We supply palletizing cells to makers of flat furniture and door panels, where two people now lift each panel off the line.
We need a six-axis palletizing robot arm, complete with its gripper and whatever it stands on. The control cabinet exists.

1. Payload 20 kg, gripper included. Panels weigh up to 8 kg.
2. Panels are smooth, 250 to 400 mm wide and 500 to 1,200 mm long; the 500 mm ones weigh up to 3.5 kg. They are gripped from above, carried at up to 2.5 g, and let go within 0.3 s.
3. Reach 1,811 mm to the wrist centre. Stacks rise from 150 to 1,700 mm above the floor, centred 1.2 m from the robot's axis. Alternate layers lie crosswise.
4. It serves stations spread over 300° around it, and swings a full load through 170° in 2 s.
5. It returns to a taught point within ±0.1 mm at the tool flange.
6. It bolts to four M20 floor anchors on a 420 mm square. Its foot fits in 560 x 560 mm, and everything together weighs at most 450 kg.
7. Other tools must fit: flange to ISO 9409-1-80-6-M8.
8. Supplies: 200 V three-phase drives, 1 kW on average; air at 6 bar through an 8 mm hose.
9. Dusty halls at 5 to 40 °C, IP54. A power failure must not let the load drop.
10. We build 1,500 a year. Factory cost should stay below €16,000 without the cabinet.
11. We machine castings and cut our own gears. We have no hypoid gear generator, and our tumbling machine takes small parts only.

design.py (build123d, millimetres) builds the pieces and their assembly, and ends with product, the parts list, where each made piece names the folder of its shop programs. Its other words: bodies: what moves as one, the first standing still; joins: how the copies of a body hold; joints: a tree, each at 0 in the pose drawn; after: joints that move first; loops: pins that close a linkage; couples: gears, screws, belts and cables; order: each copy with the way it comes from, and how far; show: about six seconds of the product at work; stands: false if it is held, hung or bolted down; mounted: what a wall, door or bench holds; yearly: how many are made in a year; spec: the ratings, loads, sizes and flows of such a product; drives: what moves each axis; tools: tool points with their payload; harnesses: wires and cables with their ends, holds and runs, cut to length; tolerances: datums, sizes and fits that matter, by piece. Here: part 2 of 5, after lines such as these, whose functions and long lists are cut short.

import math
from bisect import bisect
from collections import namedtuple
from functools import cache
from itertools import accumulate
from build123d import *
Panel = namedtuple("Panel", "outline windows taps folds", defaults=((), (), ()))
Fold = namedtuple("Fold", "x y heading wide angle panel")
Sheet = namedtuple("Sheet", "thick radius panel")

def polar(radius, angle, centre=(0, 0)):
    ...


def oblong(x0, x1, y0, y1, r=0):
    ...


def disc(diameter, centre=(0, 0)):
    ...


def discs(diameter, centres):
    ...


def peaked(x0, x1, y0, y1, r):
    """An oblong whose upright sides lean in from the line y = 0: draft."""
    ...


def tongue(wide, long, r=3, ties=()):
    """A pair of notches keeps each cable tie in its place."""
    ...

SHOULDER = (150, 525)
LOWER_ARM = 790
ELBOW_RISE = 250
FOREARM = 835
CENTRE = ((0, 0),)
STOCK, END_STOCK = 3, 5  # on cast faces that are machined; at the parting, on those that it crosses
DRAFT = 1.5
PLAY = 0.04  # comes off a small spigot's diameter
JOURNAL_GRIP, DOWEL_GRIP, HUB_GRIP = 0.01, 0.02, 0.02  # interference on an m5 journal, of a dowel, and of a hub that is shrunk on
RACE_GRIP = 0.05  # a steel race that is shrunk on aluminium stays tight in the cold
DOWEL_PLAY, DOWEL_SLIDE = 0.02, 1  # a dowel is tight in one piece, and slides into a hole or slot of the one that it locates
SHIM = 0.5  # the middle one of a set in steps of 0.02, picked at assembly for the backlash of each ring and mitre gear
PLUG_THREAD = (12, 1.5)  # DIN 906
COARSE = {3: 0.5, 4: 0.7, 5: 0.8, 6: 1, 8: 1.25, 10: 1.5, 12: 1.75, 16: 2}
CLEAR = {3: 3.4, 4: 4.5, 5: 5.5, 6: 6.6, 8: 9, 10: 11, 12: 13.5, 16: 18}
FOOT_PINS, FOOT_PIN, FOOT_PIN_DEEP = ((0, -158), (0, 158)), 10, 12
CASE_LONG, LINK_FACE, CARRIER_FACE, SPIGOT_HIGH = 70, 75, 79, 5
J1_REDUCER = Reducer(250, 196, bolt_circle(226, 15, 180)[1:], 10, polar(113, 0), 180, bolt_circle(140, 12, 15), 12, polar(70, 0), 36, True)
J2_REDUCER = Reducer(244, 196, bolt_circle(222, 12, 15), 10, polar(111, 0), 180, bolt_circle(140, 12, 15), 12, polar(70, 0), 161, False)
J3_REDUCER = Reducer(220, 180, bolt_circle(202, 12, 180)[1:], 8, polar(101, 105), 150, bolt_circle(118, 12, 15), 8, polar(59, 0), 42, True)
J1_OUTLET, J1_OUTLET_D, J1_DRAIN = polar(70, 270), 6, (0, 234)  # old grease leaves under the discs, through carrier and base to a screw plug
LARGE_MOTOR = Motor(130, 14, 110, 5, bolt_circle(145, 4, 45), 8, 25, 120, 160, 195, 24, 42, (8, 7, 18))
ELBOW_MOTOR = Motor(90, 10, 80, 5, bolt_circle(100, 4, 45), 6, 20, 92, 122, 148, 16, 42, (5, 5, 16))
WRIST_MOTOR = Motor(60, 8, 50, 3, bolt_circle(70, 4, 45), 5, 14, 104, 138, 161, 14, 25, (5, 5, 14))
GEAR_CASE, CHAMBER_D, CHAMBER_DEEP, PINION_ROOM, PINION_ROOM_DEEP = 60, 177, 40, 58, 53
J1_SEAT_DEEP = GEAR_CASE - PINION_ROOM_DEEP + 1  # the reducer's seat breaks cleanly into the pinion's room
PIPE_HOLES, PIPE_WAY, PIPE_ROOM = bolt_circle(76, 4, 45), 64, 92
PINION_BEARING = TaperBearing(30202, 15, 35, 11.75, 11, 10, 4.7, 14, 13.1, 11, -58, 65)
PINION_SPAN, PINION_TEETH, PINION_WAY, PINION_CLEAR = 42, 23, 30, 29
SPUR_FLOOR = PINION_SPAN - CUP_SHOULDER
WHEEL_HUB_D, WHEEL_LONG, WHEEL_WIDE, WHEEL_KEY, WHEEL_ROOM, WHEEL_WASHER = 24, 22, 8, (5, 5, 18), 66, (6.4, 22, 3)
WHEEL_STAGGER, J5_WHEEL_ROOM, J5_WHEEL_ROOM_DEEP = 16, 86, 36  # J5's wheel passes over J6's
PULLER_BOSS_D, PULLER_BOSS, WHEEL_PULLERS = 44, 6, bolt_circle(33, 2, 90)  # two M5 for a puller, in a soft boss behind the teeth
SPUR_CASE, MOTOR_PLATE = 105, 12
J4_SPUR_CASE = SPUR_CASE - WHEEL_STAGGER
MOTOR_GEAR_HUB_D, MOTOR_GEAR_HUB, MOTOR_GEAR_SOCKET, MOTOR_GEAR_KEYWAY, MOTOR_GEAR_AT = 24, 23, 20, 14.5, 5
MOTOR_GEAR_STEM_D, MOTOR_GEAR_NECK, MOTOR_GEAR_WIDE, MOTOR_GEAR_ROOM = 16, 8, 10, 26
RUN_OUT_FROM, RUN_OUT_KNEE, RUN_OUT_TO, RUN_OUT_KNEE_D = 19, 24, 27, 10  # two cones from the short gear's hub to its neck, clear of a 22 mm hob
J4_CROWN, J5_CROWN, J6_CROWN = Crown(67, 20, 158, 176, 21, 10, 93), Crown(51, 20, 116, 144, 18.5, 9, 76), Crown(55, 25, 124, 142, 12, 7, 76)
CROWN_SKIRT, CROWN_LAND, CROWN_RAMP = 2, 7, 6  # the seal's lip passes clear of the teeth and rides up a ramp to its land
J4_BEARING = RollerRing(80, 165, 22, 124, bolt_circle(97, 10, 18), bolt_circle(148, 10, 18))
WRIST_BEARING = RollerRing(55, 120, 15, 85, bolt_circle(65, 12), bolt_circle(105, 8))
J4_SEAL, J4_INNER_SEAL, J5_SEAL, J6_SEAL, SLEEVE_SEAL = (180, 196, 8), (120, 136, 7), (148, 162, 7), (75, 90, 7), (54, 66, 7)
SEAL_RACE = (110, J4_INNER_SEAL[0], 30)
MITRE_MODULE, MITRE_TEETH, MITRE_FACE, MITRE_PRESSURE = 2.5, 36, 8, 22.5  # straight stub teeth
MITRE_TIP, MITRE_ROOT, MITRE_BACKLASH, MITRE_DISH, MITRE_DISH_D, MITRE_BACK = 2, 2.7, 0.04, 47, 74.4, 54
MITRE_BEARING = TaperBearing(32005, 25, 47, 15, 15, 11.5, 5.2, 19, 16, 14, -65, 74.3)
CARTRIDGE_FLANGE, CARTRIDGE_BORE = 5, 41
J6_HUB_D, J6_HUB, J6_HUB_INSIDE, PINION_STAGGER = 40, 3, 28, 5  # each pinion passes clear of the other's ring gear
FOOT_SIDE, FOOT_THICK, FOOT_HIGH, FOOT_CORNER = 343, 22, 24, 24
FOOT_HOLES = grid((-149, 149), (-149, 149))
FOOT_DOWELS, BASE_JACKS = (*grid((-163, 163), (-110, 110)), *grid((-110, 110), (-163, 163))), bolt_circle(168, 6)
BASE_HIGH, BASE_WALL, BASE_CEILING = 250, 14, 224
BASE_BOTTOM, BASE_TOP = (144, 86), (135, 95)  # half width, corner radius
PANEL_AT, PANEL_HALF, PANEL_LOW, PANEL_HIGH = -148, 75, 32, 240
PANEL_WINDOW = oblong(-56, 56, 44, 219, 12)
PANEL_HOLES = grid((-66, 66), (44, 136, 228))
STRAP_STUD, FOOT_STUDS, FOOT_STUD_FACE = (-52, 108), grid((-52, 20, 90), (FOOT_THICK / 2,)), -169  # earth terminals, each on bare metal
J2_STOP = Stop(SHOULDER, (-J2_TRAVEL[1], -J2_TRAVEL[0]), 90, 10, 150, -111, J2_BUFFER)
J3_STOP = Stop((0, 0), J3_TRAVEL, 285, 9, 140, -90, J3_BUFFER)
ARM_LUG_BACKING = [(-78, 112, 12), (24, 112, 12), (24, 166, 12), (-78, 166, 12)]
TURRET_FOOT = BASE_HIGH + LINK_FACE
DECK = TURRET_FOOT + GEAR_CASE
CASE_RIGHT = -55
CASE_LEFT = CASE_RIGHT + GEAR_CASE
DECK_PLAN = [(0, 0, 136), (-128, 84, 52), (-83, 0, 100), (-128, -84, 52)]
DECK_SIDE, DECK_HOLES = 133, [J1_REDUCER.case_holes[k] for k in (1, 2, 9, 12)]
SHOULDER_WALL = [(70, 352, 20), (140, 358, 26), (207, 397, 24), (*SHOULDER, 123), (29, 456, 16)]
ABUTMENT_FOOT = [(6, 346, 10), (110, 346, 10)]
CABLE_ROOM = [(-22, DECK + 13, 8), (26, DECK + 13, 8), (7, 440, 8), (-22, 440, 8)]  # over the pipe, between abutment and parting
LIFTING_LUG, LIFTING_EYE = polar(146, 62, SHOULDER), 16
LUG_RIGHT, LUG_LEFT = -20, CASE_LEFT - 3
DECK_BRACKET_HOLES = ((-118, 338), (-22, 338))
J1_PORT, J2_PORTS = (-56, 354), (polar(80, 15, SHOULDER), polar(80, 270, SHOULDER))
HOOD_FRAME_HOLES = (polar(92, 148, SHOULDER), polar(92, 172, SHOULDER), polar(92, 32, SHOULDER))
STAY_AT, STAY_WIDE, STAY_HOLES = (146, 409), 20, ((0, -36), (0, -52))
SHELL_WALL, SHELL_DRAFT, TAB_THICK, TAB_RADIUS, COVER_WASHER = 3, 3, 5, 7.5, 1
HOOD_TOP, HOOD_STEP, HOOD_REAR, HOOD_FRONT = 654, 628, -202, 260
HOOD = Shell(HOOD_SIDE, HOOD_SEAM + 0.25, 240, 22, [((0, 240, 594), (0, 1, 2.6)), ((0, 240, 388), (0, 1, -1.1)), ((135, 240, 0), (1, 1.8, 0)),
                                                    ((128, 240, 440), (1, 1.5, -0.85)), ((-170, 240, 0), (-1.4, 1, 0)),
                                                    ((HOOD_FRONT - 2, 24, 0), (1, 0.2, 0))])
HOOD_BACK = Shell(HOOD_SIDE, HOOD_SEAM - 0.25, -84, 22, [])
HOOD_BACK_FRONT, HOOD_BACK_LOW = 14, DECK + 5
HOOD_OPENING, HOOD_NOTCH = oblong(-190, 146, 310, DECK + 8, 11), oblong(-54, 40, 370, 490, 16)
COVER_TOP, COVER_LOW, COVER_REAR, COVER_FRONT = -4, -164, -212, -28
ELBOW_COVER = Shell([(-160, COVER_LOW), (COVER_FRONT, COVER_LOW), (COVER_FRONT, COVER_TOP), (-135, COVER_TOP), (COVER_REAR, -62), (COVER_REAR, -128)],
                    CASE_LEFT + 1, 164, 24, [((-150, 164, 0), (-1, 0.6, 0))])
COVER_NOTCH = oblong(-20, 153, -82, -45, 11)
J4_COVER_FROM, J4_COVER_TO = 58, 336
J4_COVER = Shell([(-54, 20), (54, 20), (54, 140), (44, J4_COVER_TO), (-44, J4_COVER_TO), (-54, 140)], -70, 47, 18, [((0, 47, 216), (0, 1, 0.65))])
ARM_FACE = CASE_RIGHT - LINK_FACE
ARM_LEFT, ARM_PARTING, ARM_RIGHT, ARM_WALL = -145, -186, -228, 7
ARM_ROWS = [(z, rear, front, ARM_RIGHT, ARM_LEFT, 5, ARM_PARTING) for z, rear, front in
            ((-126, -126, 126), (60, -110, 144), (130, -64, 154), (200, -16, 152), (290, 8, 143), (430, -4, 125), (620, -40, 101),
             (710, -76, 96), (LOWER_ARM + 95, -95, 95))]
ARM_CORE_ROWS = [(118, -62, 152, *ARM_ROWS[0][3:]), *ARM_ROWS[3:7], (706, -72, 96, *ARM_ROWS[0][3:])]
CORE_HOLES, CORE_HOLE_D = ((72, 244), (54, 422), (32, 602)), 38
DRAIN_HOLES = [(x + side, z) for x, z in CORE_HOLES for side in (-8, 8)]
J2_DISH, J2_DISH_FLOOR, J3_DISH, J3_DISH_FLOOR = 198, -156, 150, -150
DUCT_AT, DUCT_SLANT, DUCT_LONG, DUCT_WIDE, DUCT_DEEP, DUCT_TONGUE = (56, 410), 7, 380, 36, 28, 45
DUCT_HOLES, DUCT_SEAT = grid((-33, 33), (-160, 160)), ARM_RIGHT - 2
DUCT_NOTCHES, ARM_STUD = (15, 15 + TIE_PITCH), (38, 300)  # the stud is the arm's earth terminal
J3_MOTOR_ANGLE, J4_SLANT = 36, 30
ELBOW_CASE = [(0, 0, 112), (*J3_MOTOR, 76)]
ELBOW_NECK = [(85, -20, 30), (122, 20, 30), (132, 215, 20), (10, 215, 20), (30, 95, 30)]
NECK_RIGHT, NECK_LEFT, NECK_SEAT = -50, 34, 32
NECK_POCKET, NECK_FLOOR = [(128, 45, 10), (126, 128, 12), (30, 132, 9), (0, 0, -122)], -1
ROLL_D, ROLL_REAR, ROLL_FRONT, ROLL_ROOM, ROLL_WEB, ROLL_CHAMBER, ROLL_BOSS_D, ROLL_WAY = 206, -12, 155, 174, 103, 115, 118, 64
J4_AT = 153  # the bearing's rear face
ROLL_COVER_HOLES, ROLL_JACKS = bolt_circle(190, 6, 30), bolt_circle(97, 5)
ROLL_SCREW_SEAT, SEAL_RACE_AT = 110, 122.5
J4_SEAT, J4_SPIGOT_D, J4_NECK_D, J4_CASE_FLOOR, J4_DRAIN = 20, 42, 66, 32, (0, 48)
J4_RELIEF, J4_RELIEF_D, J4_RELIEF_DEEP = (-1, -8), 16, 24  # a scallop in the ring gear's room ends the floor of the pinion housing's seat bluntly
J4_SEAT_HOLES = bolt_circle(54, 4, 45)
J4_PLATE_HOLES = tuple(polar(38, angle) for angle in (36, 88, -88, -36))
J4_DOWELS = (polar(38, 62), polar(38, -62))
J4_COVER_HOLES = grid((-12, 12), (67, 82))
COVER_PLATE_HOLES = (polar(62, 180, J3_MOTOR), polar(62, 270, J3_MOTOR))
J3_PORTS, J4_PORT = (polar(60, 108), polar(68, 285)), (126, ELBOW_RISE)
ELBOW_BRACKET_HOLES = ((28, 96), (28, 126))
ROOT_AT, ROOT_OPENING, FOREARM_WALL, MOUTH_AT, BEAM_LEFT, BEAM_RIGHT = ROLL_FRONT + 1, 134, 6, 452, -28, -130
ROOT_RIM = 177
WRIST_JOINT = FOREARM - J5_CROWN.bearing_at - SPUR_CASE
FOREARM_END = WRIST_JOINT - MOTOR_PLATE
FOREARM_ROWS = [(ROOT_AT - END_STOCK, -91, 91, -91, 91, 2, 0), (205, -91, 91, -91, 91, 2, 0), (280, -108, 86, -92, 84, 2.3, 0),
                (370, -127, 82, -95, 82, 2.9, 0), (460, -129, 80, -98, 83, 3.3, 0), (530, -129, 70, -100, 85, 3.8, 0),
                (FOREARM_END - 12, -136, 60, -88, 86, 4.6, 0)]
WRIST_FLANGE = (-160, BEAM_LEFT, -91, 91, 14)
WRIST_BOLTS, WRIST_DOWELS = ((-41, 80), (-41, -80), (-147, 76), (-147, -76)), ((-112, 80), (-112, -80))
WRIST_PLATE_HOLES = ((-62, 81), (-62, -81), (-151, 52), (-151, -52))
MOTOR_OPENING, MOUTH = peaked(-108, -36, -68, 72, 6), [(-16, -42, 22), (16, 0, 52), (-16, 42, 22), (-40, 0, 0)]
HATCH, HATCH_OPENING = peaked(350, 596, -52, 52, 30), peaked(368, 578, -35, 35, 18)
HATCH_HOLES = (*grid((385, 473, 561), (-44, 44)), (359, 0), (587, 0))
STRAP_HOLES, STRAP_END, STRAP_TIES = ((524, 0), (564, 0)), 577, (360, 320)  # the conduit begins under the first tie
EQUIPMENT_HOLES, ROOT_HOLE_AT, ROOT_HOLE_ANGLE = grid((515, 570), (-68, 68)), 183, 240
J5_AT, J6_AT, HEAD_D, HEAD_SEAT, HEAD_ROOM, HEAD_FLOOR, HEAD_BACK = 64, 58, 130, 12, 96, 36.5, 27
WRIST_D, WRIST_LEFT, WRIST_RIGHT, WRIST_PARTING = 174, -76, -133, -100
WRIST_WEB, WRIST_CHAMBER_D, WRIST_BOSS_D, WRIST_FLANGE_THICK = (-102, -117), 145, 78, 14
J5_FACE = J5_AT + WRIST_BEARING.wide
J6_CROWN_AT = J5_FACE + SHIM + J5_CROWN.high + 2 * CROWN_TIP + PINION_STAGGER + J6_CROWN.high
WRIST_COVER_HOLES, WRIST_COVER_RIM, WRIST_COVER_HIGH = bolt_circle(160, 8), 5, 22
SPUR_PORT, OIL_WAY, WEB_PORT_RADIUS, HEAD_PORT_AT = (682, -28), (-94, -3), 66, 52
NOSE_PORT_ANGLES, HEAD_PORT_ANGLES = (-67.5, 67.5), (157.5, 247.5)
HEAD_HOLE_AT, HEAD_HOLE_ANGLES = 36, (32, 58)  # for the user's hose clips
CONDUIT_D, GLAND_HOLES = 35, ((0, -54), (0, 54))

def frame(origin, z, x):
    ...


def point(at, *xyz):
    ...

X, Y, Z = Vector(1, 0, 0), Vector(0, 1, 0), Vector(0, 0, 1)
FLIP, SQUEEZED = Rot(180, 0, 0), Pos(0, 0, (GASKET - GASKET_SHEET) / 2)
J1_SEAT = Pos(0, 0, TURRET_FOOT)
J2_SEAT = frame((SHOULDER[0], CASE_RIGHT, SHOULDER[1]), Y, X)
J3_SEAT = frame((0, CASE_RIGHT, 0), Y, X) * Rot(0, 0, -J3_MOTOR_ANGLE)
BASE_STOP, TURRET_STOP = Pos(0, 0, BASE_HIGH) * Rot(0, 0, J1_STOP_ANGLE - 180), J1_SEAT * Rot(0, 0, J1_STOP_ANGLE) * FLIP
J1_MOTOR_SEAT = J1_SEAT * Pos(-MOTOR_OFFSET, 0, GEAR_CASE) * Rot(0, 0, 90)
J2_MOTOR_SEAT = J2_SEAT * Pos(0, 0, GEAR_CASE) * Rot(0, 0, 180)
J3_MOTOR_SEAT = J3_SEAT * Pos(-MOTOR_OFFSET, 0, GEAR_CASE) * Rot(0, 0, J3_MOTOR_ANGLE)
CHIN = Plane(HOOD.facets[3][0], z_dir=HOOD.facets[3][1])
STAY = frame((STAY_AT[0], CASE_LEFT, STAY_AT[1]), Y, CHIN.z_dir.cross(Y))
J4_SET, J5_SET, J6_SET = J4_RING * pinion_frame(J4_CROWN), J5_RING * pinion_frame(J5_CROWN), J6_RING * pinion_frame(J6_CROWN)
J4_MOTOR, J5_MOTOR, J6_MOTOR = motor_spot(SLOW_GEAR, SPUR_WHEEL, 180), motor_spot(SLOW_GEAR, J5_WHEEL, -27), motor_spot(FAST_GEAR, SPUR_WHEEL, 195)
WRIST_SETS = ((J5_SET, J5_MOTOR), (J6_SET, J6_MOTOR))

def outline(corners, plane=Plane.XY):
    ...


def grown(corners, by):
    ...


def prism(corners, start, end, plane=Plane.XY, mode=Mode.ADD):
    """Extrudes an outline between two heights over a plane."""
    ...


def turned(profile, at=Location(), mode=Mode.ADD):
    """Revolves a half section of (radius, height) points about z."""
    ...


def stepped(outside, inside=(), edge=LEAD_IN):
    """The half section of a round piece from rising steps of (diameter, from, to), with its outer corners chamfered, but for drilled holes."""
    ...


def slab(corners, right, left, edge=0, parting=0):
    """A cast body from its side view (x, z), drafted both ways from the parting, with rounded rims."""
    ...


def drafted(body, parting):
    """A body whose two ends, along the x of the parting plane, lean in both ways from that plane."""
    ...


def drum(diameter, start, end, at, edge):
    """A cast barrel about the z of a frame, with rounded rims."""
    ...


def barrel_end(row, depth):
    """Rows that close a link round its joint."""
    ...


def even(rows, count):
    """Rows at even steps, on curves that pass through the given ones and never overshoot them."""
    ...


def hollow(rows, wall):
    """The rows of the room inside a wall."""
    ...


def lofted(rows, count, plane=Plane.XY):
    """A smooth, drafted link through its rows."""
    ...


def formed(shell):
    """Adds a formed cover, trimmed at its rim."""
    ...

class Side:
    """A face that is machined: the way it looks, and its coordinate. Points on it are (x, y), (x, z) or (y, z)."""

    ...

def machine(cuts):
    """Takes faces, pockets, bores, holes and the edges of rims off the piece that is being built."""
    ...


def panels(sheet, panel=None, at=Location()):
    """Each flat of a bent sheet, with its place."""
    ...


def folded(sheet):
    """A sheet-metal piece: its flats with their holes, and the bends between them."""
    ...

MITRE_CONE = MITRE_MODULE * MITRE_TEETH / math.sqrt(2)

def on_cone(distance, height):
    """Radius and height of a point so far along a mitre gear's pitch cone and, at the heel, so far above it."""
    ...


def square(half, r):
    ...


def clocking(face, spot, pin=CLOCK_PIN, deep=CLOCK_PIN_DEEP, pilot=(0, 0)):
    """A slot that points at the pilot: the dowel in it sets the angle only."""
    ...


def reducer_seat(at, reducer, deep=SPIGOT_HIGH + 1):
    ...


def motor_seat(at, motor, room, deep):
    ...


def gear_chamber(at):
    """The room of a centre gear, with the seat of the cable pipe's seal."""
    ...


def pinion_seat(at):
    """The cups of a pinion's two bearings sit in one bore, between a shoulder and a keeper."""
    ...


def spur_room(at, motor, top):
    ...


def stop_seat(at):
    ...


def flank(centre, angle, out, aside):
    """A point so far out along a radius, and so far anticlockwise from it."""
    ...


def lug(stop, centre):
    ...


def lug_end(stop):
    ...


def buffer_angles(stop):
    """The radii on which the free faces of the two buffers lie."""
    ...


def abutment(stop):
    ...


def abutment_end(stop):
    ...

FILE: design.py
def buffer_seats(stop):
    seats = []
    for angle, way in zip(buffer_angles(stop), (1, -1)):
        (x, z), (dx, dz) = flank(stop.centre, angle, stop.radius, way * stop.buffer.long), polar(1, angle - 90 * way)
        seats.append(frame((x, stop.y, z), (dx, 0, dz), Y))
    return seats


def buffer_faces(stop, slot=22):
    reach, face = stop.buffer.d / 2 + 10, Side("-Y", abutment_end(stop))
    return [face.pocket([(*flank(stop.centre, angle, stop.radius + out, way * (stop.buffer.long - slot / 2)), slot / 2) for out in (-reach, reach)], stop.buffer.d + 6)
            for angle, way in zip(buffer_angles(stop), (1, -1))]


def buffer_threads(stop):
    return [Side("+Z", 0, seat).tap(CENTRE, stop.buffer.thread, stop.buffer.stud + 3) for seat in buffer_seats(stop)]


def oil_ports(face, points, deep, threaded=13):
    return [face.drill(points, PLUG_THREAD[0] - PLUG_THREAD[1], deep), face.tap(points, PLUG_THREAD, threaded)]


def base_cone(inset, low, high):
    with BuildPart() as cone:
        loft([outline(grown(square(*size), -inset), Plane.XY.offset(z)) for size, z in ((BASE_BOTTOM, low), (BASE_TOP, high))])
        fillet(cone.edges().group_by(Axis.Z)[-1], 12 if inset else 6)
    return cone.part


@cache
def base_skin():
    with BuildPart() as skin:
        extrude(outline(square(FOOT_SIDE / 2, FOOT_CORNER), Plane.XY.offset(-STOCK)), FOOT_HIGH + STOCK, dir=Z, taper=DRAFT)
        fillet(skin.edges().group_by(Axis.Z)[-1], 4)
        add(base_cone(0, 0, BASE_HIGH + STOCK))
        fillet(skin.edges(Select.NEW), 8)
        with BuildPart() as connector_box:
            extrude(outline(oblong(PANEL_AT - 8, -90, -PANEL_HALF - 12, PANEL_HALF + 12, 12)), PANEL_HIGH + 5, dir=Z, taper=1.2)
            fillet(connector_box.edges().group_by(Axis.Z)[-1], 4)
    return skin.part


@cache
def base_core():
    with BuildPart() as core:
        add(base_cone(BASE_WALL, -STOCK, BASE_CEILING - STOCK))
        prism(PANEL_WINDOW, PANEL_AT - 20, -90, Plane.YZ)
        prism(disc(PIPE_ROOM - 2 * STOCK), BASE_CEILING - 10, BASE_HIGH + STOCK)
    return core.part


PANEL_FACE, CARRIER_SEAT, OUTLET_FACE = Side("-X", PANEL_AT), Side("+Z", TURRET_FOOT - CARRIER_FACE), Side("-Y", -BASE_TOP[0] - 1)
FOOT_REAR = Side("-X", FOOT_STUD_FACE)
BASE_OUTLET = oil_ports(OUTLET_FACE, [J1_DRAIN], 68)
BASE_HOLES = [Side("-Z", -STOCK).drill(FOOT_DOWELS, 8, 30), Side("+Z", BASE_HIGH + STOCK).drill(BASE_JACKS, 8, 34)]
BASE_CUTS = [
    Side("-Z", 0).face(square(FOOT_SIDE / 2 + 1, FOOT_CORNER)),
    Side("-Z", BASE_CEILING).spot_face(J1_REDUCER.out_holes, 22),
    Side("-Z", 0).drill(FOOT_HOLES, CLEAR[16], FOOT_THICK + 4),
    Side("-Z", 0).ream(FOOT_PINS[:1], FOOT_PIN + DOWEL_PLAY, FOOT_PIN_DEEP + 1),
    clocking(Side("-Z", 0), FOOT_PINS[1], FOOT_PIN, FOOT_PIN_DEEP),
    Side("+Z", BASE_HIGH).face(grown(square(*BASE_TOP), 1)),
    Side("+Z", BASE_HIGH).seat(J1_REDUCER.out_d, CARRIER_FACE - LINK_FACE),
    Side("+Z", BASE_HIGH).bore(PIPE_ROOM, 31),
    Side("+Z", BASE_HIGH).drill(J1_REDUCER.out_holes, CLEAR[12], 30),
    clocking(CARRIER_SEAT, J1_REDUCER.out_pin),
    CARRIER_SEAT.drill([J1_OUTLET], J1_OUTLET_D, 12),
    *stop_seat(BASE_STOP),
    Side("+Z", FOOT_THICK).spot_face(FOOT_HOLES, 34),
    PANEL_FACE.pad(oblong(-PANEL_HALF - 25, PANEL_HALF + 25, PANEL_LOW - 3, PANEL_HIGH + 18, 11), 9),
    PANEL_FACE.tap(PANEL_HOLES, 5, 11),
    FOOT_REAR.pad([(*stud, 17) for stud in FOOT_STUDS[::2]], END_STOCK),
    FOOT_REAR.tap(FOOT_STUDS, 6, 12),
]


def make_base():
    with BuildPart() as base:
        add(base_skin())
        add(base_core(), mode=Mode.SUBTRACT)
        machine(BASE_HOLES + BASE_CUTS + BASE_OUTLET)
    return base.part


@cache
def turret_skin():
    with BuildPart() as skin:
        prism(DECK_PLAN, TURRET_FOOT - 10, DECK + 10)
        add(slab(oblong(-200, 200, TURRET_FOOT - 2 * STOCK, DECK + 4), -150, 150), mode=Mode.INTERSECT)
        fillet([e for e in skin.edges() if e.bounding_box().min.Z > DECK - 5 and e.bounding_box().size.Y + abs(e.center().Y) > 1], 6)
        add(slab(SHOULDER_WALL, CASE_RIGHT + 5, CASE_LEFT - 2, 6))
        add(slab(disc(J2_REDUCER.od - 2, SHOULDER), CASE_RIGHT - STOCK, 0))
        add(slab(disc(208, SHOULDER), 0, CASE_LEFT + STOCK))
        corners = abutment(J2_STOP)
        add(slab([*corners[:2], *ABUTMENT_FOOT, *corners[2:], (*SHOULDER, -J2_REDUCER.od / 2 - 3)], abutment_end(J2_STOP), 0, 2))
        add(slab([*disc(40, LIFTING_LUG), *disc(70, polar(80, 62, SHOULDER))], LUG_RIGHT, LUG_LEFT, 4))
        add(slab(disc(176, SHOULDER), CASE_RIGHT - STOCK, CASE_LEFT - 22, 8, CASE_RIGHT - STOCK), mode=Mode.SUBTRACT)  # grease room
    return skin.part


@cache
def turret_core():
    with BuildPart() as core:
        turned(stepped([(CHAMBER_D - 2 * STOCK, -30, CHAMBER_DEEP - STOCK), (PIPE_WAY - 4 * STOCK, CHAMBER_DEEP - STOCK, GEAR_CASE + 20)], edge=3), J1_SEAT)
        add(slab(CABLE_ROOM, CASE_RIGHT, 40))
    return core.part


DECK_LEFT, DECK_RIGHT = Side("+Y", DECK_SIDE), Side("-Y", -DECK_SIDE)
DECK_FLAT = oblong(-160, 42, TURRET_FOOT - 14, DECK + 14, 11)
TURRET_CUTS = [
    Side("-Z", TURRET_FOOT).face(grown(DECK_PLAN, 1)),
    *reducer_seat(J1_SEAT, J1_REDUCER, J1_SEAT_DEEP),
    *gear_chamber(J1_SEAT),
    Side("-Z", TURRET_FOOT).drill(DECK_HOLES, 8.5, GEAR_CASE + 5),
    *stop_seat(TURRET_STOP),
    Side("+Z", 0, J1_MOTOR_SEAT).pad(oblong(-68, 68, -68, 90, 11)),
    *motor_seat(J1_MOTOR_SEAT, LARGE_MOTOR, PINION_ROOM, PINION_ROOM_DEEP),
    Side("-Z", -2 * STOCK, J2_SEAT).ring(160, J2_REDUCER.od + 4, 2 * STOCK),
    *buffer_faces(J2_STOP),
    *reducer_seat(J2_SEAT, J2_REDUCER),
    Side("+Y", CASE_LEFT).face(disc(210, SHOULDER)),
    *motor_seat(J2_MOTOR_SEAT, LARGE_MOTOR, PINION_ROOM, 24),
    Side("+Y", CASE_LEFT).tap(HOOD_FRAME_HOLES, 6, 13),
    Side("+Z", 0, STAY).tap(STAY_HOLES, 6, 14),
    Side("+Y", CASE_LEFT).drill([LIFTING_LUG], LIFTING_EYE, 27),
    *oil_ports(Side("+Y", CASE_LEFT), J2_PORTS, 24),
    *[cut for face in (DECK_RIGHT, DECK_LEFT) for cut in (face.pad(DECK_FLAT), face.tap(DECK_BRACKET_HOLES, 6, 11), *oil_ports(face, [J1_PORT], 72))],
    Side("-Z", TURRET_FOOT).rim(),
    Side("+Y", CASE_LEFT).rim(),
]


def make_turret():
    with BuildPart() as turret:
        add(turret_skin())
        add(turret_core(), mode=Mode.SUBTRACT)
        machine(TURRET_CUTS + buffer_threads(J2_STOP))
    return turret.part


ARM_PLANE = Plane((0, 0, 0), x_dir=Z, z_dir=Y)
ARM_HUBS = (((0, 0), J2_REDUCER, J2_DISH, J2_DISH_FLOOR), ((0, LOWER_ARM), J3_REDUCER, J3_DISH, J3_DISH_FLOOR))
ARM_LUGS = [(stop, lug(stop, hub[0])) for stop, hub in zip((J2_STOP, J3_STOP), ARM_HUBS)]
DUCT = frame((DUCT_AT[0], DUCT_SEAT, DUCT_AT[1]), -Y, X) * Rot(0, 0, DUCT_SLANT)


@cache
def lower_arm_skin():
    rows = [*barrel_end(ARM_ROWS[0], -ARM_ROWS[0][0]), *ARM_ROWS[1:-1], *barrel_end(ARM_ROWS[-1], LOWER_ARM - ARM_ROWS[-1][0])[::-1]]
    with BuildPart() as skin:
        add(lofted(rows, 40, ARM_PLANE))
        for centre, reducer, *_ in ARM_HUBS:
            add(slab(disc(reducer.out_d + 24, centre), ARM_LEFT - 25, ARM_FACE + STOCK, 3, ARM_LEFT - 25))
        for stop, corners in ARM_LUGS:
            add(slab(corners, ARM_PARTING + 6, lug_end(stop), 2, ARM_PARTING + 6))
        for spot in (*DUCT_HOLES, ARM_STUD):
            turned([(0, -14), (12, -14), (9, STOCK), (0, STOCK)], DUCT * Pos(*spot) * Rot(0, 0, 90))
    return skin.part


@cache
def lower_arm_core():
    with BuildPart() as core:
        add(lofted(hollow(ARM_CORE_ROWS, ARM_WALL), 16, ARM_PLANE))
        prism(ARM_LUG_BACKING, -ARM_LEFT, -ARM_RIGHT, Plane.XZ, Mode.SUBTRACT)
        prism(grown(ARM_LUGS[1][1], 4), -ARM_LEFT, -ARM_RIGHT, Plane.XZ, Mode.SUBTRACT)
        for spot in CORE_HOLES:
            prism(disc(CORE_HOLE_D - 2 * STOCK, spot), -ARM_LEFT - 2, -ARM_PARTING - 10, Plane.XZ)
        for spot in (*DUCT_HOLES, ARM_STUD):
            turned([(0, -21), (9, -21), (13, 0), (0, 0)], DUCT * Pos(*spot) * Rot(0, 0, 90), Mode.SUBTRACT)
    return core.part


def arm_dishes():
    return [slab(disc(dish, centre), ARM_RIGHT - 30, floor - STOCK, 6, ARM_PARTING) for centre, _, dish, floor in ARM_HUBS]


def arm_hub(centre, reducer, dish, floor):
    hub = Pos(centre[0], 0, centre[1])
    face = Side("+Y", ARM_FACE, hub)
    return [face.spot_face(CENTRE, reducer.out_d + 28), face.seat(reducer.out_d, CARRIER_FACE - LINK_FACE),
            face.drill(reducer.out_holes, CLEAR[reducer.out_screw], ARM_FACE - floor + STOCK + 1),
            clocking(Side("+Y", CASE_RIGHT - CARRIER_FACE, hub), reducer.out_pin), Side("-Y", floor, hub).spot_face(reducer.out_holes, reducer.out_screw + 10)]


ARM_DRAINS = [Side("-Y", ARM_RIGHT - 1).drill(DRAIN_HOLES, 7, 12)]
PLUG_FACE = Side("+Y", ARM_LEFT - 1.8)
LOWER_ARM_CUTS = [
    *[cut for hub in ARM_HUBS for cut in arm_hub(*hub)],
    Side("+Y", ARM_FACE).bore(PIPE_ROOM, 25, [(0, LOWER_ARM)]),
    PLUG_FACE.spot_face(CORE_HOLES, CORE_HOLE_D + 10, STOCK),
    PLUG_FACE.seat(CORE_HOLE_D, 10, CORE_HOLES),
    Side("+Z", 0, DUCT).spot_face([*DUCT_HOLES, ARM_STUD], 22),
    Side("+Z", 0, DUCT).tap([*DUCT_HOLES, ARM_STUD], 6, 12),
]


def make_lower_arm():
    with BuildPart() as arm:
        add(lower_arm_skin())
        add([lower_arm_core(), *arm_dishes()], mode=Mode.SUBTRACT)
        machine(ARM_DRAINS + LOWER_ARM_CUTS)
    return arm.part


ROLL_AXIS = frame((0, 0, ELBOW_RISE), X, Z)
J4_BOSS = point(J4_SET, 0, 0, J4_SEAT)


@cache
def elbow_skin():
    with BuildPart() as skin:
        add(slab(ELBOW_NECK, NECK_RIGHT, NECK_LEFT, 12))
        add(drafted(drum(ROLL_D, ROLL_REAR - END_STOCK, ROLL_FRONT + END_STOCK, ROLL_AXIS, 2), Plane.XZ))
        add(slab(ELBOW_CASE, CASE_RIGHT - STOCK, CASE_LEFT + STOCK, 5))
        with BuildPart():
            add(slab(oblong(J4_BOSS[0] - 37, ROLL_FRONT + 2, J4_BOSS[2] - 22, J4_BOSS[2] + 45, 14), 0, ROLL_D / 2))
            split(bisect_by=Plane(J4_SET).offset(J4_SEAT + STOCK), keep=Keep.BOTTOM)
        add(slab(NECK_POCKET, NECK_RIGHT - 1, NECK_FLOOR, 6, NECK_RIGHT - 1), mode=Mode.SUBTRACT)
        add(slab(abutment(J3_STOP), abutment_end(J3_STOP), 0, 2))
        add(slab(disc(CHAMBER_D - 2 * STOCK), CASE_RIGHT - STOCK, CASE_RIGHT + CHAMBER_DEEP - STOCK, 4, CASE_RIGHT - STOCK), mode=Mode.SUBTRACT)
        add(drafted(drum(J4_BEARING.bore + 2 * STOCK, ROLL_FRONT - 10, J4_AT + 16, ROLL_AXIS, 2), Plane.XZ))
    return skin.part


@cache
def elbow_core():
    with BuildPart() as core:
        turned(stepped([(ROLL_ROOM, ROLL_REAR - 40, ROLL_WEB), (ROLL_WAY - 2 * STOCK, ROLL_WEB, J4_AT + 50)], edge=5), ROLL_AXIS)
    return core.part


J4_PORT_FACES = (Side("+Y", ROLL_D / 2 - 2), Side("-Y", 2 - ROLL_D / 2))
ELBOW_CUTS = [
    Side("-Y", CASE_RIGHT).pad(grown(ELBOW_CASE, 2)),
    *buffer_faces(J3_STOP),
    *reducer_seat(J3_SEAT, J3_REDUCER),
    *gear_chamber(J3_SEAT),
    Side("+Y", CASE_LEFT).pad([(-165, -140, 11), (36, -140, 11), (36, -40, 11), (-34, 110, 11), (-165, 110, 11)]),
    *motor_seat(J3_MOTOR_SEAT, ELBOW_MOTOR, PINION_ROOM, PINION_ROOM_DEEP),
    Side("+Y", CASE_LEFT).tap(COVER_PLATE_HOLES, 6, 13),
    *oil_ports(Side("+Y", CASE_LEFT), J3_PORTS, 22),
    Side("+Y", NECK_SEAT).pad(oblong(-12, 46, 78, 142, 11), STOCK),
    Side("+Y", NECK_SEAT).tap(ELBOW_BRACKET_HOLES, 6, 11),
    *[cut for face in J4_PORT_FACES for cut in (face.spot_face([J4_PORT], 22), face.sink([J4_PORT], 22, 2), *oil_ports(face, [J4_PORT], 18))],
    Side("+Z", J4_AT + 12, ROLL_AXIS).face(disc(J4_BEARING.bore + 10)),
    Side("+Z", J4_AT + 12, ROLL_AXIS).ring(J4_BEARING.bore - PLAY, ROLL_D + 50, J4_AT + 12 - ROLL_FRONT),
    Side("+Z", ROLL_FRONT, ROLL_AXIS).ring(J4_BEARING.bore - PLAY, ROLL_BOSS_D + 20, ROLL_FRONT - J4_AT),
    Side("+Z", ROLL_FRONT, ROLL_AXIS).ring(ROLL_BOSS_D, J4_SEAL[0] + 3, ROLL_FRONT - ROLL_CHAMBER),
    Side("+Z", ROLL_FRONT, ROLL_AXIS).ring(SEAL_RACE[0] + RACE_GRIP, J4_CROWN.inside, ROLL_FRONT - SEAL_RACE_AT),
    Side("+Z", ROLL_FRONT, ROLL_AXIS).seal_seat(ROLL_BOSS_D + 30, J4_SEAL[1], J4_SEAL[2] + 1),
    Side("+X", ROLL_FRONT - J4_BOSS[0], J4_SET).bore(J4_RELIEF_D, J4_RELIEF_DEEP, [J4_RELIEF]),
    Side("+Z", J4_AT + 12, ROLL_AXIS).seat(ROLL_WAY, J4_AT + 17 - ROLL_WEB),
    Side("-Z", ROLL_REAR, ROLL_AXIS).face(disc(ROLL_D + 2)),
    Side("+Z", J4_AT, ROLL_AXIS).drill(ROLL_JACKS, 7, J4_AT - ROLL_WEB + 1),
    Side("+Z", J4_AT, ROLL_AXIS).drill(J4_BEARING.inner_holes, CLEAR[5], J4_AT - ROLL_SCREW_SEAT + 1),
    Side("-Z", ROLL_WEB, ROLL_AXIS).bore(10, ROLL_SCREW_SEAT - ROLL_WEB, J4_BEARING.inner_holes),
    Side("-Z", ROLL_REAR, ROLL_AXIS).tap(ROLL_COVER_HOLES, 5, 11),
    Side("+Z", J4_SEAT, J4_SET).spot_face(CENTRE, J4_NECK_D + 12, 12),
    Side("+Z", J4_SEAT, J4_SET).seat(J4_SPIGOT_D, J4_SEAT + 3),
    Side("+Z", J4_SEAT, J4_SET).bore(PINION_CLEAR, J4_SEAT + PINION_TEETH + 2),
    Side("+Z", J4_SEAT, J4_SET).tap(J4_SEAT_HOLES, 5, 12.5),
]


def make_elbow_casing():
    with BuildPart() as casing:
        add(elbow_skin())
        add(elbow_core(), mode=Mode.SUBTRACT)
        machine(ELBOW_CUTS + buffer_threads(J3_STOP))
    return casing.part


def scoop(wall):
    """What the forearm gives up to the conduit, ahead of its mouth."""
    with BuildPart() as room:
        for way in (1, -1):
            with BuildPart() as half:
                prism(grown([(MOUTH_AT + 60, BEAM_LEFT + 52, 50), (760, BEAM_LEFT + 12, 10), (760, 150, 10), (MOUTH_AT - 25, 150, 10)], wall), 0, way * 110)
                draft([f for f in half.faces() if abs(f.normal_at().Z) < 0.5], Plane((0, 0, 0), z_dir=Z * way), -DRAFT)
    return room.part


@cache
def forearm_skin():
    with BuildPart() as skin:
        add(drafted(lofted(FOREARM_ROWS, 20), Plane.XY))
        add(scoop(0), mode=Mode.SUBTRACT)
        with BuildPart(mode=Mode.PRIVATE) as flange:
            prism(peaked(*WRIST_FLANGE), FOREARM_END - 28, FOREARM_END + END_STOCK, Plane.YZ)
            chamfer(flange.edges().group_by(Axis.X)[0], 5)
        with BuildPart(mode=Mode.PRIVATE) as hatch_rim:
            loft([outline(grown(HATCH, by), Plane.XZ.offset(out)) for by, out in ((10, 90), (1, 4 - BEAM_RIGHT))])
        add([drafted(flange.part, Plane.XY), drafted(hatch_rim.part, Plane.YX)])
        for spot in STRAP_FACE.spots(STRAP_HOLES):
            turned([(0, -9), (14, -9), (10, 2), (0, 3)], spot)
    return skin.part


def forearm_openings():
    """Root, wrist flange, mouth and hatch."""
    openings = []
    for corners, start, end, plane, parting in ((disc(ROOT_OPENING - 2 * STOCK), ROOT_AT - 40, ROOT_AT + 60, Plane.YZ, Plane.XY),
                                                (MOTOR_OPENING, FOREARM_END - 60, FOREARM_END + 40, Plane.YZ, Plane.XY),
                                                (MOUTH, MOUTH_AT - 50, MOUTH_AT + 55, Plane.YZ, Plane.XY), (HATCH_OPENING, 100, 30 - BEAM_RIGHT, Plane.XZ, Plane.YX)):
        with BuildPart(mode=Mode.PRIVATE) as opening:
            prism(corners, start, end, plane)
        openings.append(drafted(opening.part, parting))
    return openings


@cache
def forearm_core():
    with BuildPart() as core:
        add(lofted(hollow(even(FOREARM_ROWS, 20), FOREARM_WALL), 20))
        prism(square(200, 0), ROOT_AT + 39, FOREARM_END - 26, Plane.YZ, Mode.INTERSECT)
        add(scoop(FOREARM_WALL), mode=Mode.SUBTRACT)
        prism(HATCH, -BEAM_RIGHT - 17, 150, Plane.XZ, Mode.SUBTRACT)
        add(forearm_openings())
    return core.part


ROOT = Rot(J4_SLANT, 0, 0) * frame((0, 0, 0), X, Z)
HATCH_FACE = Side("-Y", BEAM_RIGHT)
STRAP_FACE, EQUIPMENT_FACE = Side("+Y", BEAM_LEFT + 7), Side("+Y", BEAM_LEFT - 2.5)
ROOT_HOLE = [Side("+X", FOREARM_ROWS[0][2], frame((0, 0, 0), X, Z) * Rot(0, 0, ROOT_HOLE_ANGLE)).tap([(0, ROOT_HOLE_AT)], 6, 8)]  # for the mastering fixture
FOREARM_CUTS = [
    HATCH_FACE.pad(grown(HATCH, 4), 8),
    HATCH_FACE.tap(HATCH_HOLES, 5, 11),
    STRAP_FACE.spot_face(STRAP_HOLES, 24),
    STRAP_FACE.tap(STRAP_HOLES, 6, 14),
    EQUIPMENT_FACE.spot_face(EQUIPMENT_HOLES, 12, STOCK),
    EQUIPMENT_FACE.tap(EQUIPMENT_HOLES, 5, 9),
    Side("-X", ROOT_AT).face(disc(186)),
    Side("-X", ROOT_AT).seat(J4_BEARING.od, J4_AT + J4_BEARING.wide - ROOT_AT),
    Side("-X", ROOT_AT).bore(ROOT_OPENING, 42),
    Side("-Z", J4_AT + J4_BEARING.wide, ROOT).tap(J4_BEARING.outer_holes, 5, 14),
    Side("+X", FOREARM_END).face(grown(oblong(*WRIST_FLANGE), 4)),
    Side("+X", FOREARM_END).tap(WRIST_BOLTS, 8, 16),
    Side("+X", FOREARM_END).ream(WRIST_DOWELS[:1], 6 + DOWEL_PLAY, 10),
    clocking(Side("+X", FOREARM_END), WRIST_DOWELS[1], 6, 9, WRIST_DOWELS[0]),
    Side("-X", ROOT_AT).rim(ROOT_RIM),
    Side("+X", FOREARM_END).rim(),
]


def make_forearm():
    with BuildPart() as forearm:
        add(forearm_skin())
        add(forearm_core(), mode=Mode.SUBTRACT)
        machine(FOREARM_CUTS + ROOT_HOLE)
    return forearm.part


BEND_AXIS = frame((FOREARM, 0, 0), Y, X)


@cache
def wrist_skin():
    right, left, low, high, r = WRIST_FLANGE
    with BuildPart() as skin:
        add(slab([(WRIST_JOINT + 12, -58, 10), (FOREARM, 0, WRIST_D / 2), (WRIST_JOINT + 12, 58, 10)], WRIST_RIGHT - STOCK, WRIST_LEFT + STOCK, 6, WRIST_PARTING))
        add(lofted([(WRIST_JOINT + 4, -73, 73, -158, -34, 4, WRIST_PARTING), (698, -75, 75, -158, -38, 4, WRIST_PARTING),
                    (722, -75, 75, -152, -58, 4, WRIST_PARTING), (748, -66, 66, -130, -79, 4, WRIST_PARTING)], 12, Plane((0, 0, 0), x_dir=X, z_dir=Y)))
        with BuildPart():
            add(slab(oblong(WRIST_JOINT - STOCK - 2, WRIST_JOINT + WRIST_FLANGE_THICK + STOCK + 1, low - 10, high + 10), right - 5, left + 5, 0, WRIST_PARTING))
            prism([(right + r, low + r, r), (WRIST_PARTING, low - 1.2, 0), (left - r, low + r, r), (left - r, high - r, r), (WRIST_PARTING, high + 1.2, 0),
                   (right + r, high - r, r)], WRIST_JOINT - 10, WRIST_JOINT + 30, Plane.YZ, Mode.INTERSECT)
        add(slab(disc(WRIST_CHAMBER_D - 2 * STOCK, (FOREARM, 0)), WRIST_RIGHT - STOCK, WRIST_WEB[1] - STOCK, 4, WRIST_RIGHT - STOCK), mode=Mode.SUBTRACT)
    return skin.part


@cache
def wrist_core():
    with BuildPart() as core:
        prism([(*point(at, 0, 0, 0)[1:], WHEEL_ROOM / 2 - 9) for at, _ in WRIST_SETS], WRIST_JOINT - 60, WRIST_JOINT + SPUR_CASE - SPUR_FLOOR - STOCK, Plane.YZ)
    return core.part


WRIST_INSIDE, WRIST_OUTSIDE = Side("+Z", WRIST_LEFT, BEND_AXIS), Side("-Z", WRIST_RIGHT, BEND_AXIS)
WRIST_BOSS, SPUR_PORT_FACE = Side("+Z", -J5_FACE - CARTRIDGE_FLANGE, BEND_AXIS), Side("-Y", -156)

NOSE_FACES = [Side("+X", WRIST_D / 2, BEND_AXIS * Pos(0, 0, sum(WRIST_WEB) / 2) * Rot(0, 0, -angle)) for angle in NOSE_PORT_ANGLES]
NOSE_PORTS = [cut for face in NOSE_FACES for cut in oil_ports(face, CENTRE, WRIST_D / 2 - WEB_PORT_RADIUS)]
BOLT_SEAT = WRIST_JOINT + WRIST_FLANGE_THICK
WRIST_CUTS = [
    WRIST_OUTSIDE.spot_face(CENTRE, WRIST_D + 4),
    WRIST_OUTSIDE.seat(WRIST_CHAMBER_D, WRIST_WEB[1] - WRIST_RIGHT),
    WRIST_OUTSIDE.tap(WRIST_COVER_HOLES, 4, 9),
    Side("-Z", WRIST_WEB[1], BEND_AXIS).bore(10, 6, WRIST_BEARING.inner_holes),
    SPUR_PORT_FACE.spot_face([SPUR_PORT], 18, STOCK),
    *oil_ports(SPUR_PORT_FACE, [SPUR_PORT], 18, 16),
    *[Side("-Y", WRIST_FLANGE[0] - 2).pocket(oblong(BOLT_SEAT, BOLT_SEAT + 24, *span, 6.5), 24) for span in ((64, 105), (-105, -64))],
    WRIST_INSIDE.spot_face(CENTRE, WRIST_D + 4),
    WRIST_INSIDE.seat(J5_SEAL[1], J5_SEAL[2] + 1),
    WRIST_INSIDE.ring(WRIST_BOSS_D, J5_SEAL[0] + 2, WRIST_LEFT - WRIST_WEB[0]),
    WRIST_BOSS.bore(J6_HUB_D + 6, 34),
    WRIST_BOSS.seat(WRIST_BEARING.bore, 14),
    WRIST_BOSS.drill(WRIST_BEARING.inner_holes, CLEAR[5], 28),
    Side("+Z", WRIST_WEB[0], BEND_AXIS).drill([polar(WEB_PORT_RADIUS, -angle) for angle in NOSE_PORT_ANGLES], 8, 16),
    *[Side("+Y", BEAM_LEFT + 2).pocket(oblong(BOLT_SEAT, BOLT_SEAT + 24, *span, 6.5), 26) for span in ((66, 105), (-105, -66))],
    Side("-X", WRIST_JOINT).face(grown(oblong(*WRIST_FLANGE), 3)),
    Side("+Z", SPUR_CASE, J5_SET).pocket([*disc(J5_WHEEL_ROOM), *disc(MOTOR_GEAR_ROOM, J5_MOTOR)], J5_WHEEL_ROOM_DEEP),
    spur_room(J6_SET, J6_MOTOR, SPUR_CASE),
    Side("+Z", SPUR_CASE, J5_SET).bore(WHEEL_ROOM, SPUR_CASE - SPUR_FLOOR),
    *[cut for at, _ in WRIST_SETS for cut in pinion_seat(at)],
    Side("-X", WRIST_JOINT + SPUR_CASE - SPUR_FLOOR).drill([OIL_WAY], 9, 42),
    Side("-X", WRIST_JOINT).tap(WRIST_PLATE_HOLES, 5, 10.5),
    Side("-X", WRIST_JOINT).drill(WRIST_BOLTS, CLEAR[8], WRIST_FLANGE_THICK + 2),
    Side("-X", WRIST_JOINT).ream(WRIST_DOWELS, 6 - DOWEL_GRIP, 9),
]


def make_wrist_housing():
    with BuildPart() as housing:
        add(wrist_skin())
        add(wrist_core(), mode=Mode.SUBTRACT)
        machine(WRIST_CUTS + NOSE_PORTS)
    return housing.part


HEAD_J5, HEAD_J6 = frame((0, 0, 0), -Y, X), frame((0, 0, 0), X, Y)
J6_CLOCK = Rot(0, 0, 22.5)


@cache
def head_skin():
    with BuildPart() as skin:
        add(drafted(drum(HEAD_D, HEAD_BACK - 4, J6_AT + HEAD_SEAT + 4, HEAD_J6, 6), Plane.XY))
        with BuildPart(mode=Mode.PRIVATE) as bend_drum:
            prism(disc(HEAD_D + 2), HEAD_BACK + 1, J5_AT + HEAD_SEAT + 4, Plane(HEAD_J5))
            fillet(bend_drum.edges().filter_by(GeomType.CIRCLE).sort_by(Axis.Y)[-1], 14)
        add(drafted(bend_drum.part, Plane.YX))
    return skin.part


@cache
def head_core():
    with BuildPart() as core:
        for axis in (HEAD_J5, HEAD_J6):
            turned(stepped([(HEAD_ROOM - 2 * STOCK, HEAD_FLOOR + STOCK, 110)], edge=3), axis)
    return core.part


def head_bore(axis, level):
    mouth = Side("+Z", level + HEAD_SEAT, axis)
    return [mouth.face(disc(HEAD_D + 4)), mouth.bore(HEAD_ROOM, level + HEAD_SEAT - HEAD_FLOOR), mouth.seat(WRIST_BEARING.od, HEAD_SEAT),
            Side("+Z", level, axis).tap(WRIST_BEARING.outer_holes, 5, 12)]


HEAD_REAR = Side("-X", HEAD_BACK)
HEAD_PORT_FACES = [Side("+X", HEAD_D / 2 + 1, HEAD_J5 * Pos(0, 0, HEAD_PORT_AT) * Rot(0, 0, angle)) for angle in HEAD_PORT_ANGLES]
HEAD_PORTS = [*(cut for face in HEAD_PORT_FACES for cut in oil_ports(face, CENTRE, 20)),
              *(Side("+X", HEAD_D / 2, HEAD_J6 * Rot(0, 0, angle)).tap([(0, HEAD_HOLE_AT)], 5, 8) for angle in HEAD_HOLE_ANGLES)]
HEAD_CUTS = [
    *head_bore(HEAD_J5, J5_AT),
    Side("+Z", J5_AT, HEAD_J5).drill(WRIST_BEARING.outer_holes[:1], 5 - COARSE[5], J5_AT - HEAD_ROOM / 2 + 1),  # the thread over J6's room is drilled through
    *head_bore(HEAD_J6 * J6_CLOCK, J6_AT),
    Side("+X", HEAD_FLOOR).bore(SLEEVE_SEAL[0] + 2, HEAD_FLOOR - HEAD_BACK + STOCK + 1),
    Side("+X", HEAD_FLOOR).seat(*SLEEVE_SEAL[1:]),
    HEAD_REAR.pad(oblong(1 - HEAD_BACK, 78, -78, 78, 11)),
    HEAD_REAR.tap(GLAND_HOLES, 5, 12),
]


def make_wrist_head():
    with BuildPart() as head:
        add(head_skin())
        add(head_core(), mode=Mode.SUBTRACT)
        machine(HEAD_CUTS + HEAD_PORTS)
    return head.part


J4_CASE, J4_CASE_FRONT = oblong(-54, 44, -44, 44, 26), Side("+X", 44)
PINION_HOUSING_CUTS = [
    spur_room(Location(), J4_MOTOR, J4_SPUR_CASE),
    *pinion_seat(Location()),
    Side("+Z", SPUR_FLOOR).bore(10, 6, J4_SEAT_HOLES),
    Side("+Z", J4_SPUR_CASE).tap(J4_PLATE_HOLES, 5, 10),
    Side("+Z", J4_SPUR_CASE).ream(J4_DOWELS, 6 - DOWEL_GRIP, 9),
    Side("-Z", -2).ring(J4_NECK_D, 136, J4_CASE_FLOOR + 2),
    Side("-Z", -2).ring(J4_SPIGOT_D - PLAY, 84, J4_SEAT + 2),
    Side("-Z", J4_SEAT).drill(J4_SEAT_HOLES, CLEAR[5], 16),
    J4_CASE_FRONT.tap(J4_COVER_HOLES, 5, 7.5),
    *oil_ports(J4_CASE_FRONT, [J4_DRAIN], 15, 15),
]


def make_pinion_housing():
    with BuildPart() as housing:
        prism(J4_CASE, -2, J4_SPUR_CASE)
        machine(PINION_HOUSING_CUTS)
    return housing.part


def plate_motor_seat(at):
    face = Side("+Z", 0, at)
    return [face.seat(WRIST_MOTOR.pilot, WRIST_MOTOR.pilot_high + 1), face.tap(WRIST_MOTOR.holes, WRIST_MOTOR.screw, 7.6)]  # blind: oil lies behind the plate


J4_PLATE = Sheet(MOTOR_PLATE, 0, Panel([(-62, -26, 8), (-10, -36, 8), *J4_CASE[1:3], (-10, 36, 8), (-62, 26, 8)], [disc(MOTOR_GEAR_ROOM, J4_MOTOR)]))
J4_PLATE_CUTS = [*plate_motor_seat(Pos(*J4_MOTOR, MOTOR_PLATE)), Side("+Z", MOTOR_PLATE).drill(J4_PLATE_HOLES, CLEAR[5], MOTOR_PLATE + 1),
                 Side("+Z", MOTOR_PLATE).ream(J4_DOWELS, 6 + DOWEL_PLAY, MOTOR_PLATE + 1)]
WRIST_PLATE_AT = frame((FOREARM_END, 0, 0), X, Y)
WRIST_MOTORS = [point(at, *motor, 0)[1:] for at, motor in WRIST_SETS]
WRIST_PLATE = Sheet(MOTOR_PLATE, 0, Panel(oblong(*WRIST_FLANGE), discs(MOTOR_GEAR_ROOM, WRIST_MOTORS)))
WRIST_PLATE_CUTS = [*[cut for spot in WRIST_MOTORS for cut in plate_motor_seat(Pos(*spot) * FLIP)],
                    Side("-Z", 0).bore(10, 6, WRIST_PLATE_HOLES), Side("-Z", 0).drill(WRIST_PLATE_HOLES, CLEAR[5], MOTOR_PLATE + 1),
                    Side("-Z", 0).drill(WRIST_BOLTS, CLEAR[8], MOTOR_PLATE + 1), Side("-Z", 0).ream(WRIST_DOWELS, 6 + DOWEL_PLAY, MOTOR_PLATE + 1)]


def machined_plate(sheet, cuts):
    with BuildPart() as plate:
        add(folded(sheet))
        machine(cuts)
    return plate.part


def make_j4_motor_plate():
    return machined_plate(J4_PLATE, J4_PLATE_CUTS)


def make_wrist_motor_plate():
    return machined_plate(WRIST_PLATE, WRIST_PLATE_CUTS)


# ---------------------------------------------------------------- Formed covers

HOOD_CUTS = [Side("-Y", HOOD.rim - 1).pocket(HOOD_OPENING, DECK_SIDE + 1)]
HOOD_BACK_CUTS = [Side("+Y", HOOD_BACK.crown + SHELL_WALL + 1).pocket(HOOD_NOTCH, SHELL_WALL + 1.6)]
ELBOW_COVER_CUTS = [Side("+X", COVER_FRONT + 1).pocket(COVER_NOTCH, 22)]


def tab(x, y, heading, way, wide, above_rim):
    """A tab that lies against the inside of a formed cover, whose rim passes through x, y."""
    inset = (SHELL_WALL + TAB_THICK + TAB_RADIUS) / math.cos(math.radians(SHELL_DRAFT)) + above_rim * math.tan(math.radians(SHELL_DRAFT))
    return Fold(*polar(-inset, heading, (x, y)), heading, wide, way * (90 + SHELL_DRAFT), Panel(tongue(wide, 22), taps=[(0, 13, 5)]))


def tab_screws(sheet, way):
    """Where the screws' heads bear on the cover."""
    leg = Pos(0, 0, -SHELL_WALL) * FLIP if way > 0 else Pos(0, 0, sheet.thick + SHELL_WALL)
    return [CARRIER_PLATE * at * Pos(*panel.taps[0][:2]) * leg for fold, (panel, at) in zip(sheet.panel.folds, panels(sheet)[1:]) if fold.angle * way > 0]


# The plates that carry the covers lie on the left faces of turret and elbow
CARRIER_PLATE = frame((0, CASE_LEFT + TAB_THICK, 0), -Y, X)
HOOD_TABS = [tab(*spot, CASE_LEFT + TAB_THICK + TAB_RADIUS - HOOD.rim) for spot in
             ((-30, HOOD_TOP, 90, -1, 24), (205, HOOD_STEP, 90, -1, 24), (HOOD_REAR, 440, 180, -1, 24), (-110, HOOD_TOP, 90, 1, 24), (HOOD_REAR, 530, 180, 1, 110))]
FRAME_TOP, FRAME_STEP, FRAME_REAR = HOOD_TABS[0].y, HOOD_TABS[1].y, HOOD_TABS[2].x
HOOD_FRAME = Sheet(TAB_THICK, TAB_RADIUS, Panel(
    [(x, z, 0) for x, z in ((FRAME_REAR, 420), (-174.5, 420), (-174.5, 560), (-152, 586), (-20, 586), (48, 526), (80, 526), (80, 594),
                            (219, 594), (219, 562), (242, 562), (242, FRAME_STEP - 10), (232, FRAME_STEP),
                            (80, FRAME_STEP), (0, FRAME_TOP), (-150, FRAME_TOP), (FRAME_REAR, 592))],
    discs(CLEAR[6], HOOD_FRAME_HOLES), folds=HOOD_TABS))
COVER_TABS = [tab(*spot, -1, 24, CASE_LEFT + TAB_THICK + TAB_RADIUS - ELBOW_COVER.rim) for spot in ((-135, COVER_LOW, 270), (-68, COVER_LOW, 270), (COVER_REAR, -95, 180))]
PLATE_LOW, PLATE_REAR = COVER_TABS[0].y, COVER_TABS[2].x
COVER_PLATE = Sheet(TAB_THICK, TAB_RADIUS, Panel(
    [(x, z, 0) for x, z in ((-156, PLATE_LOW), (-48, PLATE_LOW), (-36, -143), (-36, -111), (-135, -111), (-135, -14), (PLATE_REAR, -66), (PLATE_REAR, -124))],
    discs(CLEAR[6], COVER_PLATE_HOLES), folds=COVER_TABS))
# A stay reaches from the turret's wall to the screw in the hood's chin
STAY_BEND = 8
STAY_HIGH = ((CHIN.origin - STAY.position).dot(CHIN.z_dir) - SHELL_WALL - STAY_BEND) / CHIN.z_dir.Y - STAY_BEND
STAY_LEG = Panel(oblong(-STAY_WIDE / 2, STAY_WIDE / 2, 0, STAY_HIGH),
                 folds=[Fold(0, STAY_HIGH, 90, STAY_WIDE, math.degrees(math.asin(CHIN.z_dir.Y)), Panel(tongue(STAY_WIDE, 22), taps=[(0, 13, 5)]))])
HOOD_STAY = Sheet(STAY_BEND / 2, STAY_BEND / 2, Panel([(-x, -y, r) for x, y, r in tongue(STAY_WIDE, 62)], discs(CLEAR[6], STAY_HOLES),
                                                      folds=[Fold(0, 0, 90, STAY_WIDE, 90, STAY_LEG)]))
HOOD_SCREWS = [*tab_screws(HOOD_FRAME, -1), *(STAY * at * Pos(*tap[:2], -SHELL_WALL) * FLIP for panel, at in panels(HOOD_STAY) for tap in panel.taps)]
HOOD_BACK_SCREWS, ELBOW_COVER_SCREWS = tab_screws(HOOD_FRAME, 1), tab_screws(COVER_PLATE, -1)


def cover_holes(screws):
    return [Side("+Z", 1, at).drill(CENTRE, 6, SHELL_WALL + 2) for at in screws]


def make_hood():
    with BuildPart() as hood:
        formed(HOOD)
        machine(HOOD_CUTS + cover_holes(HOOD_SCREWS))
    return hood.part


def make_hood_back():
    with BuildPart() as hood:
        formed(HOOD_BACK)
        split(bisect_by=Plane.YZ.offset(HOOD_BACK_FRONT), keep=Keep.BOTTOM)
        split(bisect_by=Plane.XY.offset(HOOD_BACK_LOW))
        machine(HOOD_BACK_CUTS + cover_holes(HOOD_BACK_SCREWS))
    return hood.part


J4_COVER_SCREWS = Side("+Y", J4_COVER.crown).spots(J4_COVER_HOLES)


def make_j4_motor_cover():
    with BuildPart() as cover:
        formed(J4_COVER)
        split(bisect_by=Plane.XY.offset(J4_COVER_FROM))
        machine(cover_holes(J4_COVER_SCREWS))
    return cover.part


def make_elbow_cover():
    with BuildPart() as cover:
        formed(ELBOW_COVER)
        machine(ELBOW_COVER_CUTS + cover_holes(ELBOW_COVER_SCREWS))
    return cover.part


# ---------------------------------------------------------------- Gears and other turned pieces

def mitre_blank(bore, back):
    """From the dish between the teeth, round the back, to the cone of their tips."""
    toe, heel_root = MITRE_CONE - MITRE_FACE, on_cone(MITRE_CONE, -MITRE_ROOT - 1.3)
    toe_tip = on_cone(toe, MITRE_TIP)
    return [(bore / 2, -MITRE_DISH), *back, (heel_root[0], -MITRE_BACK), heel_root, on_cone(MITRE_CONE, MITRE_TIP), toe_tip,
            (MITRE_DISH_D / 2, toe_tip[1] - toe_tip[0] + MITRE_DISH_D / 2), (MITRE_DISH_D / 2, -MITRE_DISH)]


def crown_blank(crown, bearing, seal, inner_seal=None):
    skirt, shoulder = -CROWN_SKIRT - SHIM, crown.web - (inner_seal[2] if inner_seal else 0)
    seat = [(inner_seal[1], shoulder, crown.web)] if inner_seal else []
    return stepped([(seal[0], skirt, CROWN_LAND), (crown.od, CROWN_LAND + CROWN_RAMP, crown.high)],
                   [(bearing.od, skirt, 0), (bearing.race + 9, 0, shoulder), *seat, (crown.inside, crown.web, crown.high)], 0.3)


def motor_gear_blank(gear, long):
    """The hob runs out over a neck, which flares into the hub."""
    neck, teeth = math.floor(10 * gear.module * (gear.teeth - 2.5 + 2 * gear.shift)) / 10, long - MOTOR_GEAR_WIDE
    foot = teeth - MOTOR_GEAR_NECK
    if foot > MOTOR_GEAR_HUB:
        shank = [(MOTOR_GEAR_HUB_D, 0, MOTOR_GEAR_HUB), (MOTOR_GEAR_STEM_D, MOTOR_GEAR_HUB, foot), (neck + 2, foot, foot), (neck, foot + 1, teeth)]
    else:
        shank = [(MOTOR_GEAR_HUB_D, 0, RUN_OUT_FROM), (RUN_OUT_KNEE_D, RUN_OUT_KNEE, RUN_OUT_KNEE), (neck, RUN_OUT_TO, teeth)]
    return stepped([*shank, (gear.od, teeth, long)], [(MOTOR_GEAR_BORE, 0, MOTOR_GEAR_SOCKET), (0, MOTOR_GEAR_SOCKET, long)], 0.3)


def wheel_blank(wheel, long):
    teeth = long - WHEEL_WIDE
    return stepped([(WHEEL_HUB_D, 0, teeth - PULLER_BOSS), (PULLER_BOSS_D, teeth - PULLER_BOSS, teeth), (wheel.od, teeth, long)], [(PINION_BEARING.bore, 0, long)], 0.3)


def wheel_pullers(long):
    return [Side("+Z", long).drill(WHEEL_PULLERS, CLEAR[5], WHEEL_WIDE), Side("-Z", long - WHEEL_WIDE - PULLER_BOSS).tap(WHEEL_PULLERS, 5, PULLER_BOSS + 2)]


# Cones, wheels and J6's ring gear are warmed and shrunk on these journals, the motor gears on their shafts; keys back the fits up
PINION_JOURNAL, MITRE_JOURNAL, MOTOR_GEAR_BORE = PINION_BEARING.bore + JOURNAL_GRIP, MITRE_BEARING.bore + JOURNAL_GRIP, WRIST_MOTOR.shaft - HUB_GRIP
PINION_END, MITRE_END = PINION_SPAN + WHEEL_LONG - 0.5, 0.5 - J6_CROWN_AT - J6_HUB
